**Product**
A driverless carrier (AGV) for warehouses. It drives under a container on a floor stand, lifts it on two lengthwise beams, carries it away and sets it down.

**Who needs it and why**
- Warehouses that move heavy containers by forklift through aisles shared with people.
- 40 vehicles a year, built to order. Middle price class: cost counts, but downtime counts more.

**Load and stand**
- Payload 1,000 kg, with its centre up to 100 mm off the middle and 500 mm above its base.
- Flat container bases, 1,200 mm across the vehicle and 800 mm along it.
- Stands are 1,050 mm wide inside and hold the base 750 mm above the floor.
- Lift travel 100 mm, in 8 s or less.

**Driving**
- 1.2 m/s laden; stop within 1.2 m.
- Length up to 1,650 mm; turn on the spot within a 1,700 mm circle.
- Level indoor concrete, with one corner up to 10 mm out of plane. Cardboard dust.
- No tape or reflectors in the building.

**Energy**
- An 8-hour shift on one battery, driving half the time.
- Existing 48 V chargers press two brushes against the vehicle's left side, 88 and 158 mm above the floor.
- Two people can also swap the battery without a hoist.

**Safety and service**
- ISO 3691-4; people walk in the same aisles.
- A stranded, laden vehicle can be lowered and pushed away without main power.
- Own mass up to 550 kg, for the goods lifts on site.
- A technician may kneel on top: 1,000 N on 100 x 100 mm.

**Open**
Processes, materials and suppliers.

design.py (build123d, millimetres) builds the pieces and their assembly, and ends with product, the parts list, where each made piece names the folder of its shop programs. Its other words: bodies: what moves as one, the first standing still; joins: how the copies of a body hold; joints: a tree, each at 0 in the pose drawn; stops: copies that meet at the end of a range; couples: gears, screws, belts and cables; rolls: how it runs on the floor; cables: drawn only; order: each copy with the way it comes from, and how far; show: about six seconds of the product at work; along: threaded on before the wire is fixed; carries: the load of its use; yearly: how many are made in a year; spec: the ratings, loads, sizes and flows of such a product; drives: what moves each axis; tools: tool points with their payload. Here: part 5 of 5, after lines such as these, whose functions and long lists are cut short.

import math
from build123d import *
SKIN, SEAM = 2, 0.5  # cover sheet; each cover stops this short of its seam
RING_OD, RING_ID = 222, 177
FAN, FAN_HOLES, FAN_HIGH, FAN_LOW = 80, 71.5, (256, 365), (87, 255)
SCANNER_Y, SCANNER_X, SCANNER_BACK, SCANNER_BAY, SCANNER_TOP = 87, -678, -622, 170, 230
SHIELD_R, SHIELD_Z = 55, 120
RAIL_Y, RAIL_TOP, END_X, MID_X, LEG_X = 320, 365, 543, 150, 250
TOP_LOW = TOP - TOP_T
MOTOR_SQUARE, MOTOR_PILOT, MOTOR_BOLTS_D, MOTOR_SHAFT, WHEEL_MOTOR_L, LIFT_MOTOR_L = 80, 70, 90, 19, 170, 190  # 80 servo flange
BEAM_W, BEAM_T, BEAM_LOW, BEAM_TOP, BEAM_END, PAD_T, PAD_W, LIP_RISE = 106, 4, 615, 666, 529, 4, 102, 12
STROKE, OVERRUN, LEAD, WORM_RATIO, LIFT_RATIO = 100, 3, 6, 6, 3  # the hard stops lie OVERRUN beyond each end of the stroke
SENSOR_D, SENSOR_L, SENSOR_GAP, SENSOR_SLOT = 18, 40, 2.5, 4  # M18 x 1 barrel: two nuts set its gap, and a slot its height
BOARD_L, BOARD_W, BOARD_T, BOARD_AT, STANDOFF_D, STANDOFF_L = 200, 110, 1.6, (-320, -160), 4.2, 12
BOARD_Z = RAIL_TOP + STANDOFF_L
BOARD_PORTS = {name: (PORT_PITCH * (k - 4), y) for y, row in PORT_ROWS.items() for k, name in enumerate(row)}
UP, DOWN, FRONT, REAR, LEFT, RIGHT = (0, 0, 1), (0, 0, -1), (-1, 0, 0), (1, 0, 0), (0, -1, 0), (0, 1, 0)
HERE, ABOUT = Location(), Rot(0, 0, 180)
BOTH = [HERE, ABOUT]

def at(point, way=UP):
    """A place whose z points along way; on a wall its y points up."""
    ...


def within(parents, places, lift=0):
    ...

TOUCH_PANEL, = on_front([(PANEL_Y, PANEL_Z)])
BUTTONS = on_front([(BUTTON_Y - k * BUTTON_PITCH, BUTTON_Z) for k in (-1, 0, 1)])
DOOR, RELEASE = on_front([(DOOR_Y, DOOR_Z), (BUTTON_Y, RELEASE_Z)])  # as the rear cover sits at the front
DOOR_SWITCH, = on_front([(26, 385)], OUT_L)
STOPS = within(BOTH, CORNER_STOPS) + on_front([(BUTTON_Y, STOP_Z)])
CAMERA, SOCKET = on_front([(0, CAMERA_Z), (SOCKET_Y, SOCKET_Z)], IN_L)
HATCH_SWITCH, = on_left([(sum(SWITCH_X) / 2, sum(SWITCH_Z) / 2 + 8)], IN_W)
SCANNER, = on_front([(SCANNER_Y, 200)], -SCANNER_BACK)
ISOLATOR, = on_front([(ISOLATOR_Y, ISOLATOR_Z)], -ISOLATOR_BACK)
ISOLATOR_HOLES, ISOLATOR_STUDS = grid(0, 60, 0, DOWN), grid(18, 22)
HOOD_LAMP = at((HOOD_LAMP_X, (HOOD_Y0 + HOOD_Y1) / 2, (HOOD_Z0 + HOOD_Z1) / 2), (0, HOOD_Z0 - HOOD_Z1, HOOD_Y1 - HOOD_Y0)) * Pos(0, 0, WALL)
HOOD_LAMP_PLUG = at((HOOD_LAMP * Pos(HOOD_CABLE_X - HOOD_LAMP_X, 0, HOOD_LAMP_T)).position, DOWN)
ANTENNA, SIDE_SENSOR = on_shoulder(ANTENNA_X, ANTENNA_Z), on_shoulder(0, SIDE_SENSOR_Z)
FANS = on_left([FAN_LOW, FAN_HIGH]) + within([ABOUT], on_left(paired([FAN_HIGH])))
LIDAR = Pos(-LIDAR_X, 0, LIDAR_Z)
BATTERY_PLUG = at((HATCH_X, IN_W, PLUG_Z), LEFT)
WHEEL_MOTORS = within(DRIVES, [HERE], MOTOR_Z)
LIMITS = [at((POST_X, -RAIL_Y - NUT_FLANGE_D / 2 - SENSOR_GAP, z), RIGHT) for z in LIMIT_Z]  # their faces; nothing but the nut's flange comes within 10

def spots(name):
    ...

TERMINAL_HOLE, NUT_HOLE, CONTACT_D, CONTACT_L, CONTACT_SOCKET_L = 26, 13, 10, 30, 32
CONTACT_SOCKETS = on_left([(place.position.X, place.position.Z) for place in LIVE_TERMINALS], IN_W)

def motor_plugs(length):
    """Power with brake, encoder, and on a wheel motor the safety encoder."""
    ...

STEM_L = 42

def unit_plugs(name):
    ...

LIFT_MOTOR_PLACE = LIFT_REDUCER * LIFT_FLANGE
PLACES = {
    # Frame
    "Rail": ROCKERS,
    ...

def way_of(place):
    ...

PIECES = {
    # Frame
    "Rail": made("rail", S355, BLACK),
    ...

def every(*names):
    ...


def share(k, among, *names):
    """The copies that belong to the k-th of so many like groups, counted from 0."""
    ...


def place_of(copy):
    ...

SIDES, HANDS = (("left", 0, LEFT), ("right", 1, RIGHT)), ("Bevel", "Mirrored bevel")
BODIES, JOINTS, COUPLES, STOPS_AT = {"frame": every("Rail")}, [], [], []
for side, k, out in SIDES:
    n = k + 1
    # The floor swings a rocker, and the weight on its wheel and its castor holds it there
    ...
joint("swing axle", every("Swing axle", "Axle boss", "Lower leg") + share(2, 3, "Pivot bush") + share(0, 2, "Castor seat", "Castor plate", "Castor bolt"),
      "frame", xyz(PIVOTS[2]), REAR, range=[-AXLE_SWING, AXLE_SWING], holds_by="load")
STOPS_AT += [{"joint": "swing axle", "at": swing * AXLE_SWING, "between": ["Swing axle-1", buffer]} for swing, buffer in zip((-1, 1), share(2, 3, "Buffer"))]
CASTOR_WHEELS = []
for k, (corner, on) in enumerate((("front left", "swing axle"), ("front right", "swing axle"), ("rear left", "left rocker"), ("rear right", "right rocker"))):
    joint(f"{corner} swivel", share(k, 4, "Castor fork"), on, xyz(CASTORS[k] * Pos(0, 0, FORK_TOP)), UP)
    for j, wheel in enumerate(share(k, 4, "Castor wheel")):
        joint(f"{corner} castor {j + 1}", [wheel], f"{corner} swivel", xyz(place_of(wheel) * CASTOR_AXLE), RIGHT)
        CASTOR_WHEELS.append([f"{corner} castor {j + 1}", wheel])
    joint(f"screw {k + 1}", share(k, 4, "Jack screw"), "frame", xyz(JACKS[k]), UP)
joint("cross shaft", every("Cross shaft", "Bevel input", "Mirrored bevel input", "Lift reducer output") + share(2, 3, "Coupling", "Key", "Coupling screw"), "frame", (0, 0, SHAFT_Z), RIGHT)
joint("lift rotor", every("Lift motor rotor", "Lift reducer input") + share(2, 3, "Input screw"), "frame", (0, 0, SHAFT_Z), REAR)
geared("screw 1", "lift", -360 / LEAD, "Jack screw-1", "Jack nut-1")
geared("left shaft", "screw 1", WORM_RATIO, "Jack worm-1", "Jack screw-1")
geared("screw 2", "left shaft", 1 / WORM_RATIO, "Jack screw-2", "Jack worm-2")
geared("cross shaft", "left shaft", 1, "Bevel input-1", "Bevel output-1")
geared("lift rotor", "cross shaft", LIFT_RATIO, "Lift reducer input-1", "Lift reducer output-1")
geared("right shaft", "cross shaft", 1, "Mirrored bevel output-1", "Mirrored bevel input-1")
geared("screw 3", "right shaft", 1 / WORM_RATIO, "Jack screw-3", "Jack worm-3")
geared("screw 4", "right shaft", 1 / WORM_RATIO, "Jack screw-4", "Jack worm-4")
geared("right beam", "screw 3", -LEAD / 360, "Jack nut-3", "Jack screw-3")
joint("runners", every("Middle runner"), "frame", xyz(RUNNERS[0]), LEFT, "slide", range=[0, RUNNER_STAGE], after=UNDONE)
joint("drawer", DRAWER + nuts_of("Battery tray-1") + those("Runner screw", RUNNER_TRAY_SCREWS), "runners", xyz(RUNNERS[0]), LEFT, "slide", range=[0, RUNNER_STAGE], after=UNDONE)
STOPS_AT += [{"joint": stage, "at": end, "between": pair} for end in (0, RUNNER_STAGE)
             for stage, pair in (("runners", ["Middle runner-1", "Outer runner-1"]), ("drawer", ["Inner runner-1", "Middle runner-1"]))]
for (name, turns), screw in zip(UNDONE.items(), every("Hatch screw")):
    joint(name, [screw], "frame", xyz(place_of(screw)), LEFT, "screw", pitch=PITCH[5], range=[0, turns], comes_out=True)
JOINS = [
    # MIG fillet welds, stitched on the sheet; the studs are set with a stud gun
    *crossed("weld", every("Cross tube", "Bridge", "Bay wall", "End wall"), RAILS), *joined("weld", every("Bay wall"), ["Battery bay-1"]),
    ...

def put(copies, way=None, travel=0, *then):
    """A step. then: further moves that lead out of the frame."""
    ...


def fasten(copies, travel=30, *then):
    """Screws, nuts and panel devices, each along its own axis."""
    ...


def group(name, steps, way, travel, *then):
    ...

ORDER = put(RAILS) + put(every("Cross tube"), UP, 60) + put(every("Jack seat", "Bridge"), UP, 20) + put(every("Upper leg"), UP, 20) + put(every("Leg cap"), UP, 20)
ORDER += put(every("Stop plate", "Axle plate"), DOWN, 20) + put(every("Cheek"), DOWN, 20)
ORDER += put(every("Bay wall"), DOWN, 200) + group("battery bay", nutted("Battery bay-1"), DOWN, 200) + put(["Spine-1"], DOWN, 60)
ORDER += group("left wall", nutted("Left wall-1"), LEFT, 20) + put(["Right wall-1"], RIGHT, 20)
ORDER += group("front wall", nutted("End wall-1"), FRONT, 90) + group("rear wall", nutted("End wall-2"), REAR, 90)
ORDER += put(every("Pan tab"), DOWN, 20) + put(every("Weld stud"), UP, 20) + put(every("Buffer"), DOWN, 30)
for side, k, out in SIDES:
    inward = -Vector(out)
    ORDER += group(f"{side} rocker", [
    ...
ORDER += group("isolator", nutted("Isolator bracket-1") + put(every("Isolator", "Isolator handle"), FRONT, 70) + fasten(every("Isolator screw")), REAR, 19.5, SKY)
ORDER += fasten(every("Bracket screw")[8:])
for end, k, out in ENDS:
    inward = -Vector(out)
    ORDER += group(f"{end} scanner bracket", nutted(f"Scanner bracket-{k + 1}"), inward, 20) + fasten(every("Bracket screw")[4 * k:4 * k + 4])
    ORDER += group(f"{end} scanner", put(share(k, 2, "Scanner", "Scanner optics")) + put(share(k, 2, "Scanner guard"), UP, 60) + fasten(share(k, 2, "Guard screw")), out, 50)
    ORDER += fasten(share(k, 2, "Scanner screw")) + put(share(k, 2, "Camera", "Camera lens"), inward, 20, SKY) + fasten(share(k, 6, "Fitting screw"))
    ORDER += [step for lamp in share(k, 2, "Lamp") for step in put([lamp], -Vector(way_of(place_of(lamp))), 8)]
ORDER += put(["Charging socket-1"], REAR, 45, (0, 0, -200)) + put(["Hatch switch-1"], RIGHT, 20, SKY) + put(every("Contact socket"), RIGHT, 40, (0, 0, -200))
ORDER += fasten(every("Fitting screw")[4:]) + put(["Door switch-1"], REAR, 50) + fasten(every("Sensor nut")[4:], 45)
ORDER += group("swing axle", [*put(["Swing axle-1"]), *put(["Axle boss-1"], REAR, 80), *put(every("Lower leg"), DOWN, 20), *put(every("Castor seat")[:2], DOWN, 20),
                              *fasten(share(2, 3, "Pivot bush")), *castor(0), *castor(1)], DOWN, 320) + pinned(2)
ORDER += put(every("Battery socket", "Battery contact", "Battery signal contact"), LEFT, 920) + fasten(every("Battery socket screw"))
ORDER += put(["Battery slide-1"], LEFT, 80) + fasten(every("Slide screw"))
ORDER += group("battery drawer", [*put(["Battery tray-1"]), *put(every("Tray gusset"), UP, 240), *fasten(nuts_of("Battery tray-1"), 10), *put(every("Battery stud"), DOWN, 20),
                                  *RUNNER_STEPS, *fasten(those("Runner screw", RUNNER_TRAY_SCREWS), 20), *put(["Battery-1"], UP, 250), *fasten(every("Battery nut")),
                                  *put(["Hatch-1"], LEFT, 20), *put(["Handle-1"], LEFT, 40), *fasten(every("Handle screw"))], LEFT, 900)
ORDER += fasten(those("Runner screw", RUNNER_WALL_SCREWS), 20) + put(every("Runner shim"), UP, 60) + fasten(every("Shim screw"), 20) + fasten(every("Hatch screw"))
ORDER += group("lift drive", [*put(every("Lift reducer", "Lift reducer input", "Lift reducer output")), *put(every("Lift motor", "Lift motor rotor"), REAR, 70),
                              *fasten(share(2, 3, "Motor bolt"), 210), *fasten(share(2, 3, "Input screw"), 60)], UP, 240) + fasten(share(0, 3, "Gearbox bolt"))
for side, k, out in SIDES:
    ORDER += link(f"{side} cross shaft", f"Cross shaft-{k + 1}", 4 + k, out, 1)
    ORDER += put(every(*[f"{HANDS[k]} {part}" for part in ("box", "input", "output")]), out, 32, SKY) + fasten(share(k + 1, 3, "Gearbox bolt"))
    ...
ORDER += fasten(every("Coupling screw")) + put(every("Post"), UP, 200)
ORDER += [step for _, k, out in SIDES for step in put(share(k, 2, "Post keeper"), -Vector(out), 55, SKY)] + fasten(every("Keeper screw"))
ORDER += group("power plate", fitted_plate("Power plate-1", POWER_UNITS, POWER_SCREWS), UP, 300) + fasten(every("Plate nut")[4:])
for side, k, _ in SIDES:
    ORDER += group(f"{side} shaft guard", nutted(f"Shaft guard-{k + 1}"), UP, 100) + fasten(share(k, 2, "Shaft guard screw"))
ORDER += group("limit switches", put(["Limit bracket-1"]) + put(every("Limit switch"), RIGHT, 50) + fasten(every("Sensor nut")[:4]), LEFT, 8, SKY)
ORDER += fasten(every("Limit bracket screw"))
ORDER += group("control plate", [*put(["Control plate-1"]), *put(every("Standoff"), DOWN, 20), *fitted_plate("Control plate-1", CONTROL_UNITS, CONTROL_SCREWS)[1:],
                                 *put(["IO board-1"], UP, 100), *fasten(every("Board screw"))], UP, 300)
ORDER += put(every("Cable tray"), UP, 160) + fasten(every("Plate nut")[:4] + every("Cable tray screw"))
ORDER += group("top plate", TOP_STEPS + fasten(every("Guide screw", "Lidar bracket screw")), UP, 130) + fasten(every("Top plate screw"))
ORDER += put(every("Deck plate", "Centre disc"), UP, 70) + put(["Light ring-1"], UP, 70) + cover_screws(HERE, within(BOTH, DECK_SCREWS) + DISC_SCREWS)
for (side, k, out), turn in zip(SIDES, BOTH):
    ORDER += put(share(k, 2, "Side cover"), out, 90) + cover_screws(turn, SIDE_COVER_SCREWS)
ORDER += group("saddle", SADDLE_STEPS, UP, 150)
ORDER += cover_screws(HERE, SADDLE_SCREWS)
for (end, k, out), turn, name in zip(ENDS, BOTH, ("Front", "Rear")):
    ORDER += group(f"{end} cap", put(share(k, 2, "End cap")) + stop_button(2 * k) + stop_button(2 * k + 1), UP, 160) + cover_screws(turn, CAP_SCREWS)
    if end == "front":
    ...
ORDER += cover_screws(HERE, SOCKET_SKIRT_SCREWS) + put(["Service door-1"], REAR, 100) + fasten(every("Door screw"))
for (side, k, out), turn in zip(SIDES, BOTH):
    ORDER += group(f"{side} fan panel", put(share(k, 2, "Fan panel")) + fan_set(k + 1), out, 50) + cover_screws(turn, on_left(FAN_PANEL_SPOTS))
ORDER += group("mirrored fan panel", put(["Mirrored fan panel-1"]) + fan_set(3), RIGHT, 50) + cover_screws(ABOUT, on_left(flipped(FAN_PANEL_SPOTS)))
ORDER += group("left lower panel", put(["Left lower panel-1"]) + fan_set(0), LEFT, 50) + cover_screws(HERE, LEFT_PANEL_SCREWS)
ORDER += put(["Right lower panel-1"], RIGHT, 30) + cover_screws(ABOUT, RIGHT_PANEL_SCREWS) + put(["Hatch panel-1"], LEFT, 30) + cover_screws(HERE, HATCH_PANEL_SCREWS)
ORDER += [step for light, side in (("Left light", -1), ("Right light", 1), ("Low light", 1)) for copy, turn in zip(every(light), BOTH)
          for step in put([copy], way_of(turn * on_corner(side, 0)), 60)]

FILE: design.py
ORDER += group("charging plate", put(["Charging plate-1"]) + put(every("Charging strip"), LEFT, 20) + fasten(every("Strip screw")) + fasten(every("Strip lock nut", "Contact pin"))
               + fasten(every("Terminal screw")), LEFT, 40) + fasten(every("Charging plate screw"))
ORDER += put(every("Lifting eye"), UP, 90)
for (side, k, _), turn in zip(SIDES, BOTH):
    ORDER += group(f"{side} hood", put(share(k, 2, "Hood")) + put(share(k, 2, "Hood lamp"), way_of(turn * HOOD_LAMP), 10), UP, 80) + fasten(share(k, 2, "Hood screw"), 70)
for side, k, out in SIDES:
    lips = [step for copy in share(k, 2, "Beam lip") for step in put([copy], way_of(place_of(copy)), 30)]
    ORDER += group(f"{side} beam", put(share(k, 2, "Beam")) + put(share(k, 2, "Beam seat"), DOWN, 60) + lips, UP, 80)
ORDER += fasten(every("Beam screw"), 50) + put(every("Pad"), UP, 20)
ORDER += put(every("Floor pan"), DOWN, 60) + fasten(every("Pan screw"))

# ---------------------------------------------------------------- cables


def plug(name, k, copy=0):
    return spots(name)[copy] * unit_plugs(name)[k]


def port(name):
    return Pos(*BOARD_AT, BOARD_Z + BOARD_T) * Pos(*BOARD_PORTS[name], 0)


def back(place, depth, x=0, y=0):
    return place * at((x, y, -depth), DOWN)


# The cables are tied to the trays, to the frame and to each other; ties and plug shells are not drawn, and a cable of several cores is one round
def lead(kind, start, moves, end, body="frame"):
    """A cable from plug to plug. Each move runs along one axis to a coordinate, or to the end's own; its corners are bent round."""
    d, colour = kind
    r = BEND * d
    stand_off = lambda p: (p * Pos(0, 0, 0 if max(map(abs, way_of(p))) > 0.999 else r + 10)).position
    corners = [start.position, stand_off(start)]
    for move in moves.split():
        k, point = "xyz".index(move[0]), list(corners[-1])
        point[k] = float(move[1:] or tuple(stand_off(end))[k])
        corners.append(Vector(point))
    corners += [stand_off(end), end.position]
    corners = corners[:1] + [b for a, b in zip(corners, corners[1:]) if (b - a).length > 1e-3]
    ways = [(b - a).normalized() for a, b in zip(corners, corners[1:])]
    points = [(corners[0], ways[0])]
    for corner, u, v in zip(corners[1:], ways, ways[1:]):
        run = r * (u - v).length / (u + v).length
        points += [(corner - u * run, u), (corner + v * run, v)]
    points.append((corners[-1], ways[-1]))
    on = ["frame"] * (len(points) - 2) + [body] * 2  # the last bend is a free loop where the plug moves
    return {"d": d, "finish": f"{colour} rubber", "through": [[b, [round(c, 2) for c in p], [round(c, 4) for c in u]] for b, (p, u) in zip(on, points)]}


BEND = 3.5  # radius of a bend, in diameters
PLUS, MINUS, THIN_PLUS, THIN_MINUS = (10, "red"), (10, "black"), (4, "red"), (4, "black")  # 25 and 2.5 mm2
CHARGE_PLUS, CHARGE_MINUS, DRIVE_FEED, MOTOR_CABLE = (8, "red"), (8, "black"), (10, "grey"), (10, "orange")  # 16, 2 x 4, and 4 x 4 + 2 x 0.5 mm2
ENCODER, FEED, SAFETY, DATA, COAX, SIGNAL = (6, "green"), (6, "blue"), (5, "yellow"), (5, "green"), (3, "black"), (4, "grey")
BATTERY_POLES = [BATTERY_PLUG * at((x, 35, z), RIGHT) for x, z in ((-25, 28), (0, 23), (25, 23))]  # CAN, plus, minus
ISOLATOR_POLES = [ISOLATOR * stud * at((7 * side, 0, -10), (side, 0, 0)) for stud, side in zip(ISOLATOR_STUDS, (-1, -1, 1, 1))]  # battery and charger in, then out
WHEEL_PLUGS = [within([motor], motor_plugs(WHEEL_MOTOR_L)) for motor in WHEEL_MOTORS]
LIFT_PLUGS = within([LIFT_MOTOR_PLACE], motor_plugs(LIFT_MOTOR_L))
LIDAR_PLUGS = within(BOTH, [LIDAR * at((42, 0, 14), REAR)])
LIMIT_PLUGS = within(LIMITS, [at((SENSOR_D / 2, 0, 6 - SENSOR_L), REAR)])
LAMP_PLUGS = [back(lamp, 6, -30, 6) for lamp in PLACES["Lamp"]] + within(BOTH, [HOOD_LAMP_PLUG])
FAN_PLUGS = [back(fan, SKIN + 25, 0, FAN / 2 - 2) for fan in FANS]
CONTACT_PLUGS = [back(socket, CONTACT_SOCKET_L) for socket in CONTACT_SOCKETS]
RING_PLUG = at((-(RING_OD + RING_ID) / 4, 0, TOP_LOW - 5), DOWN)

# Rails
#   48 V, 100 A: battery (100 Ah, with a fuse of its own) - main fuse - isolator - contactors 1 and 2 in series - power block with a slow 30 A fuse
#   for each of the three servo drives (25 A, 70 A peak to the motor); at rated power the wheels take 36 A together; the lift takes 16 A under 1000 kg
#   The precharge unit bridges contactor 2 for 1 s before it closes: 22 ohm fill the drives' 6 mF with 2.4 A at most
#   The brake chopper takes the 1 kJ of a laden stop whenever the battery cannot, behind a slow 20 A fuse of its own in the power block: a stop draws
#   26 A rms for 1.2 s, which that bears, and a shorted transistor 40 A, which opens it. Its 56 V lie above the 54 V to which the 15 cells are charged
#   48 V, 40 A charge: socket, and strips through contactor 3 - charge diode - the isolator's second pole - charge fuse 50 A - the isolator's load side.
#   The diode lets nothing flow back, so socket and strips are dead without a charger. With the handle pulled, neither battery nor charger reaches anything
#   24 V, 10 A: isolator - control fuse 10 A - converter - fused terminal strip - computer, safety controller, Ethernet switch, IO board
#   24 V backup: the converter keeps the brake release unit charged; it needs neither the battery nor a controller
#   The Ethernet switch feeds lidars, touch panel and WLAN client by PoE
#   5 V: the computer's USB for the cameras; the IO board's regulator for its controller
#   Nothing aboard is over 60 V, so the frame has no earth, and neither pole is tied to it
# Drivers and inputs
#   Left wheel, lift and right wheel motor, each with its brake: servo drives 1, 2 and 3 by MOTOR_CABLE; their encoders by ENCODER cable
#   Each drive gets CANopen, SS1, STO and the 24 V for its brake from the safety controller by SAFETY cable
#   Each wheel's safety encoder: safety controller by ENCODER cable, for safe speed and direction, by which it switches the scanners' fields
#   Scanners and side sensors: safety controller. It has the motors brake on a monitored ramp of 1 m/s2 and hold (SS2), and the contactors stay shut
#   Five stop buttons (two channels each), hatch switch, service door switch, the key's two break contacts, the chopper's fault contact and the radio
#   receiver: safety controller. After the same ramp (SS1) it drops STO and contactors 1 and 2, and the brakes close at rest; they stop a moving vehicle
#   only if the ramp or the supply fails. The blue button is its reset
#   The lift's two limit sensors: safety controller, which stops the lift short of its hard stops. Each is on through the stroke and goes off at the
#   nut's flange, so a broken lead or a dead sensor stops the lift too; it may then run only away from that end
#   The socket's pilot contacts, and the voltage relay on the strips: safety controller. It keeps contactors 1 and 2 open while a plug is in or contactor 3
#   is shut, and shuts that only at rest with a charger's voltage on the strips. It drives all three coils and the precharge relay, and reads the mirror contacts
#   Key switch: brake release unit, which opens brakes through the drives' release inputs only while the second mirror contacts of contactors 1 and 2
#   show both open. Held at "wheels" it frees the two wheels, to push the vehicle; set to "lift" it frees the lift's motor alone, whose jacks lock
#   themselves, to wind the load down through the service door while the wheels stay braked
#   Lidars, touch panel and WLAN client: Ethernet switch; cameras, battery CAN and the IO board's RS-485: computer; all by DATA cable
#   Green and red buttons, lamps, fans and sounder: IO board by SIGNAL cable
# Every cable stays 20 clear of the lift's open shafts and couplings, and of its nuts and keepers over their whole travel
CABLES = [
    # Battery and drives
    lead(PLUS, BATTERY_POLES[1], "z240 x-445 y340 z165 y430 z510 x150 y10 x y", plug("Fuse holder", 0)),
    lead(MINUS, BATTERY_POLES[2], "z270 x-125 z375 y-30 z480 y-105 x y", plug("Power block", 5)),
    lead(PLUS, plug("Fuse holder", 1), "z470 y30 x170 y105 x z", ISOLATOR_POLES[0]),
    lead(PLUS, ISOLATOR_POLES[2], "y-160 z480 x175 z405 y z490 x", plug("Contactor", 0)),
    lead(PLUS, plug("Contactor", 5), "z495 y", plug("Contactor", 2, 1)),
    lead(PLUS, plug("Contactor", 0, 1), "z545 y-75 x y", plug("Power block", 0)),
    lead(THIN_PLUS, plug("Contactor", 5, 1), "z470 y-95 x325 y x", plug("Precharge unit", 1)),
    lead(THIN_PLUS, plug("Precharge unit", 2), "z465 y-170 x285 y x", plug("Contactor", 3, 1)),
    lead(DRIVE_FEED, plug("Power block", 1), "z545 x y", plug("Servo drive", 4)),
    lead(DRIVE_FEED, plug("Power block", 2), "z560 x y", plug("Servo drive", 4, 1)),
    lead(DRIVE_FEED, plug("Power block", 3), "z575 x y", plug("Servo drive", 4, 2)),
    lead(DRIVE_FEED, plug("Power block", 4), "z480 x565 y x", plug("Brake chopper", 1)),
    lead(MOTOR_CABLE, plug("Servo drive", 0), "z530 x115 z320 y-170 z235 x190 y x", WHEEL_PLUGS[0][0], "left rocker"),
    lead(MOTOR_CABLE, plug("Servo drive", 0, 2), "z530 y315 z375 x130 y x205 z235 x", WHEEL_PLUGS[1][0], "right rocker"),
    lead(MOTOR_CABLE, plug("Servo drive", 0, 1), "z530 x80 y x", LIFT_PLUGS[0]),
    lead(ENCODER, plug("Servo drive", 1), "z540 x105 z310 x150 y z235 x", WHEEL_PLUGS[0][1], "left rocker"),
    lead(ENCODER, plug("Servo drive", 1, 2), "z510 y245 z360 y z235 x", WHEEL_PLUGS[1][1], "right rocker"),
    lead(ENCODER, plug("Servo drive", 1, 1), "z530 x285 y x", LIFT_PLUGS[1]),
    # Charging
    lead(CHARGE_PLUS, CONTACT_PLUGS[0], "y-365 x250 z100 y-235 z525 y-125 x y", plug("Contactor", 2, 2)),
    lead(CHARGE_MINUS, CONTACT_PLUGS[1], "y-235 x260 z455 y-120 x y", plug("Power block", 6)),
    lead(CHARGE_PLUS, plug("Contactor", 0, 2), "z515 x y", plug("Charge diode", 1)),
    lead(CHARGE_PLUS, back(SOCKET, 42, -8), "x-575 z250 y-190 z390 x-60 y z455 x", plug("Charge diode", 0)),
    lead(CHARGE_MINUS, back(SOCKET, 42, 8), "x-575 z235 y-236 z405 x-140 z500 y x", plug("Power block", 7)),
    lead(CHARGE_PLUS, plug("Charge diode", 2), "z470 y20 x85 y90 x z", ISOLATOR_POLES[1]),
    lead(CHARGE_PLUS, ISOLATOR_POLES[3], "y-110 z480 y-185 x y", plug("Charge fuse", 0)),
    lead(CHARGE_PLUS, plug("Charge fuse", 1), "z480 y20 x y", plug("Contactor", 3)),
    lead(THIN_PLUS, plug("Contactor", 5, 2), "z470 y-155 x y", plug("Voltage relay", 2)),
    lead(THIN_MINUS, plug("Power block", 8), "z470 y-150 x400 y x", plug("Voltage relay", 1)),
    # 24 V
    lead(THIN_PLUS, plug("Charge fuse", 2), "z445 x515 y x", plug("Control fuse", 0)),
    lead(THIN_PLUS, plug("Control fuse", 1), "z440 x555 z475 y x", plug("Converter", 2)),
    lead(THIN_MINUS, plug("Power block", 9), "z470 x560 y55 x y", plug("Converter", 3)),
    lead(FEED, plug("Converter", 0), "z460 y35 x175 y110 x y", plug("Terminal strip", 4)),
    lead(FEED, plug("Terminal strip", 2), "z455 y x", plug("Computer", 6)),
    lead(FEED, plug("Terminal strip", 1), "z550 y x", plug("Safety controller", 14)),
    lead(FEED, plug("Terminal strip", 0), "z480 y-5 x y", plug("Ethernet switch", 6)),
    lead(FEED, plug("Terminal strip", 3), "z445 y x", port("supply")),
    # Brake release
    lead(FEED, plug("Converter", 1), "z485 x y", plug("Brake release unit", 5)),
    lead(SIGNAL, plug("Brake release unit", 6), "z470 x570 y z", back(ABOUT * RELEASE, STEM_L, 4)),
    lead(SIGNAL, plug("Brake release unit", 0), "z500 y x", plug("Contactor", 4)),
    lead(SIGNAL, plug("Brake release unit", 4), "z490 y15 x305 y x", plug("Contactor", 4, 1)),
    lead(SIGNAL, plug("Brake release unit", 1), "z505 y30 x y", plug("Servo drive", 3)),
    lead(SIGNAL, plug("Brake release unit", 2), "z510 x y", plug("Servo drive", 3, 1)),
    lead(SIGNAL, plug("Brake release unit", 3), "z515 x y", plug("Servo drive", 3, 2)),
    # Stop circuit
    lead(SAFETY, plug("Safety controller", 2), "z y-230 x-495 y", back(STOPS[0], STEM_L)),
    lead(SAFETY, plug("Safety controller", 24), "z500 y230 x-495 y z", back(STOPS[1], STEM_L)),
    lead(SAFETY, plug("Safety controller", 31), "z540 x-280 y430 x z500 y", back(STOPS[2], STEM_L)),
    lead(SAFETY, plug("Safety controller", 9), "z505 y-230 x-285 y-430 x y", back(STOPS[3], STEM_L)),
    lead(SAFETY, plug("Safety controller", 12), "z490 x-575 z y", back(STOPS[4], STEM_L)),
    lead(SAFETY, plug("Safety controller", 1), "z490 y-195 x-585 z y", back(BUTTONS[2], STEM_L)),
    lead(SAFETY, plug("Safety controller", 23), "z485 y30 x-575 z320 y z", back(SCANNER, 12)),
    lead(SAFETY, plug("Safety controller", 20), "z515 x270 z375 x575 y z", back(ABOUT * SCANNER, 12)),
    lead(SAFETY, plug("Safety controller", 4), "z490 y-185 x-70 z y", back(SIDE_SENSOR, 16)),
    lead(SAFETY, plug("Safety controller", 27), "z x-280 y", back(ABOUT * SIDE_SENSOR, 16)),
    lead(SAFETY, plug("Safety controller", 3), "z525 x-405 y-95 x-495 y-380 z400 x z", back(HATCH_SWITCH, 20)),
    lead(SAFETY, plug("Safety controller", 10), "z490 y-105 z455 x375 z y", back(ABOUT * DOOR_SWITCH, SENSOR_L)),
    lead(SAFETY, plug("Safety controller", 21), "z515 y115 x250 y225 z x515 y", back(ABOUT * RELEASE, STEM_L, -4)),
    lead(SAFETY, plug("Safety controller", 32), "z505 y120 x y", plug("Brake chopper", 0)),
    lead(SAFETY, plug("Safety controller", 15), "z535 y z445 x", plug("Remote receiver", 0)),
    lead(SAFETY, plug("Safety controller", 8), "z485 y-145 x190 y z", LIMIT_PLUGS[0]),
    lead(SAFETY, plug("Safety controller", 7), "z530 y-175 z490 x305 y z", LIMIT_PLUGS[1]),
    lead(SAFETY, plug("Safety controller", 13), "z500 x-585 y-185 z255 y z", back(SOCKET, 42)),
    lead(SAFETY, plug("Safety controller", 5), "z530 x-350 y-140 z467 x145 y x", plug("Voltage relay", 0)),
    lead(SAFETY, plug("Safety controller", 17), "z520 y-175 z480 x y", plug("Precharge unit", 0)),
    lead(SAFETY, plug("Safety controller", 19), "z535 y-170 z495 x295 z535 y x", plug("Contactor", 1)),
    lead(SAFETY, plug("Safety controller", 18), "z495 y-5 x-290 y-145 x115 y-105 x y", plug("Contactor", 1, 1)),
    lead(SAFETY, plug("Safety controller", 6), "z490 y-165 x y", plug("Contactor", 1, 2)),
    lead(SAFETY, plug("Safety controller", 29), "z y115 x z525 y", plug("Servo drive", 2)),
    lead(SAFETY, plug("Safety controller", 30), "z y105 x220 z550 y175 z510 x y", plug("Servo drive", 2, 1)),
    lead(SAFETY, plug("Safety controller", 28), "z y125 x z540 y", plug("Servo drive", 2, 2)),
    lead(ENCODER, plug("Safety controller", 16), "z540 y-100 z375 x-120 y z280 x140 z235 x", WHEEL_PLUGS[0][2], "left rocker"),
    lead(ENCODER, plug("Safety controller", 26), "z525 y110 z480 x95 y65 z235 x140 y x", WHEEL_PLUGS[1][2], "right rocker"),
    # Data and radio
    lead(DATA, plug("Computer", 2), "z455 y80 x-390 z495 x y", plug("Safety controller", 25)),
    lead(DATA, plug("Computer", 3), "z455 y80 z495 y", plug("Ethernet switch", 3)),
    lead(DATA, plug("Computer", 0), "z y", back(CAMERA, 32)),
    lead(DATA, plug("Computer", 5), "z490 x-170 z450 x170 y40 x445 z y", back(ABOUT * CAMERA, 32)),
    lead(DATA, plug("Computer", 4), "z450 y235 x-490 y z215 x", BATTERY_POLES[0]),
    lead(DATA, plug("Computer", 1), "z480 y100 x-280 y-55 z435 y x", port("bus")),
    lead(DATA, plug("Ethernet switch", 1), "z y", LIDAR_PLUGS[0]),
    lead(DATA, plug("Ethernet switch", 5), "z495 y120 x245 y x310 z", LIDAR_PLUGS[1]),
    lead(DATA, plug("Ethernet switch", 0), "z480 x-575 z y", back(TOUCH_PANEL, 40)),
    lead(DATA, plug("Ethernet switch", 4), "z495 y x", plug("Wireless client", 0)),
    lead(COAX, plug("Wireless client", 1), "z x", back(ABOUT * ANTENNA, 12)),
    lead(COAX, plug("Remote receiver", 1), "z460 y-135 x z", back(ANTENNA, 12)),
    # IO board
    lead(SIGNAL, port("button 1"), "z395 x-580 y z", back(BUTTONS[0], STEM_L)),
    lead(SIGNAL, port("button 2"), "z395 y-235 x-590 y-205 z y", back(BUTTONS[1], STEM_L)),
    lead(SIGNAL, port("lamp 1"), "z400 x-490 y z x", LAMP_PLUGS[0]),
    lead(SIGNAL, port("lamp 2"), "z395 y-80 x-490 z y x", LAMP_PLUGS[1]),
    lead(SIGNAL, port("lamp 3"), "z410 y-85 z380 x-515 y x z", LAMP_PLUGS[2]),
    lead(SIGNAL, port("lamp 4"), "z425 y135 z530 y430 x545 y z", LAMP_PLUGS[3]),
    lead(SIGNAL, port("lamp 5"), "z545 y-435 x y", LAMP_PLUGS[4]),
    lead(SIGNAL, port("lamp 6"), "z455 y-150 x185 y-350 z320 x y", LAMP_PLUGS[5]),
    lead(SIGNAL, port("lamp 7"), "z495 x-290 y x", LAMP_PLUGS[6]),
    lead(SIGNAL, port("lamp 8"), "z410 y-90 z380 x-135 y380 z545 x y", LAMP_PLUGS[7]),
    lead(SIGNAL, port("ring lamp"), "z440 x y", RING_PLUG),
    lead(SIGNAL, port("fan 1"), "z470 y-165 x y-350 z", FAN_PLUGS[0]),
    lead(SIGNAL, port("fan 2"), "z460 y-150 x185 y-350 x z", FAN_PLUGS[1]),
    lead(SIGNAL, port("fan 3"), "z405 y-90 z375 x-135 y350 z345 x z", FAN_PLUGS[2]),
    lead(SIGNAL, port("fan 4"), "z y-80 z375 x-140 y355 z345 x z", FAN_PLUGS[3]),
    lead(SIGNAL, port("sounder"), "z435 x-270 y x", plug("Sounder", 0)),
]

product = {
    "name": "Twin-beam lifting AGV, 1000 kg",
    "yearly": 40,
    "pieces": PIECES,
    "bodies": BODIES,
    "joins": JOINS,
    "joints": JOINTS,
    "stops": STOPS_AT,
    "couples": COUPLES,
    "rolls": {"along": list(FRONT), "wheels": [["left wheel", "Tyre-1"], ["right wheel", "Tyre-2"], *CASTOR_WHEELS]},
    # Wheels: 2.4 Nm x 25 x 0.9, 1.2 m/s. The drives limit the motors to 4.4 Nm driving and 3.6 Nm braking, 100 Nm at the wheel: more could lean the laden body back
    # Lift: 3.2 Nm x 3 on 1 mm a turn at 25% in all, 1000 rpm at the shafts
    "drives": [{"joint": f"{side} wheel", "by": share(k, 2, "Wheel motor", "Wheel motor rotor"), "rated": 54, "peak": 100, "speed": 690, "brake": True} for side, k, _ in SIDES]
              + [{"joint": "lift", "by": every("Lift motor", "Lift motor rotor"), "rated": 14000, "peak": 28000, "speed": 16.7, "brake": True}],
    "tools": [{"on": pad, "at": [0, y, BEAM_TOP + PAD_T], "payload_kg": 500} for pad, y in zip(every("Pad"), (-RAIL_Y, RAIL_Y))],  # 1000 kg on the two beams
    "carries": [{"on": every("Pad"), "newtons": 9810}],
    "cables": CABLES,
    "order": ORDER,
    "show": [{"move": {"roll": 400}, "seconds": 1.2}, {"move": {"lift": STROKE}, "seconds": 1.8}, {"move": {"roll": -200}, "seconds": 1.5}, {"move": {"lift": 0}, "seconds": 1.8}],
    "spec": {"size": [2 * (SHIELD_R - SCANNER_X), None, BEAM_TOP + LIP_RISE], "grams": 400000,
             "volts": 48, "run_hours": 8,
             "work": [{"drive": "lift rotor", "by": "motor", "out": "lift", "travel": STROKE, "newtons": 9810, "rated": 3200}]},
}
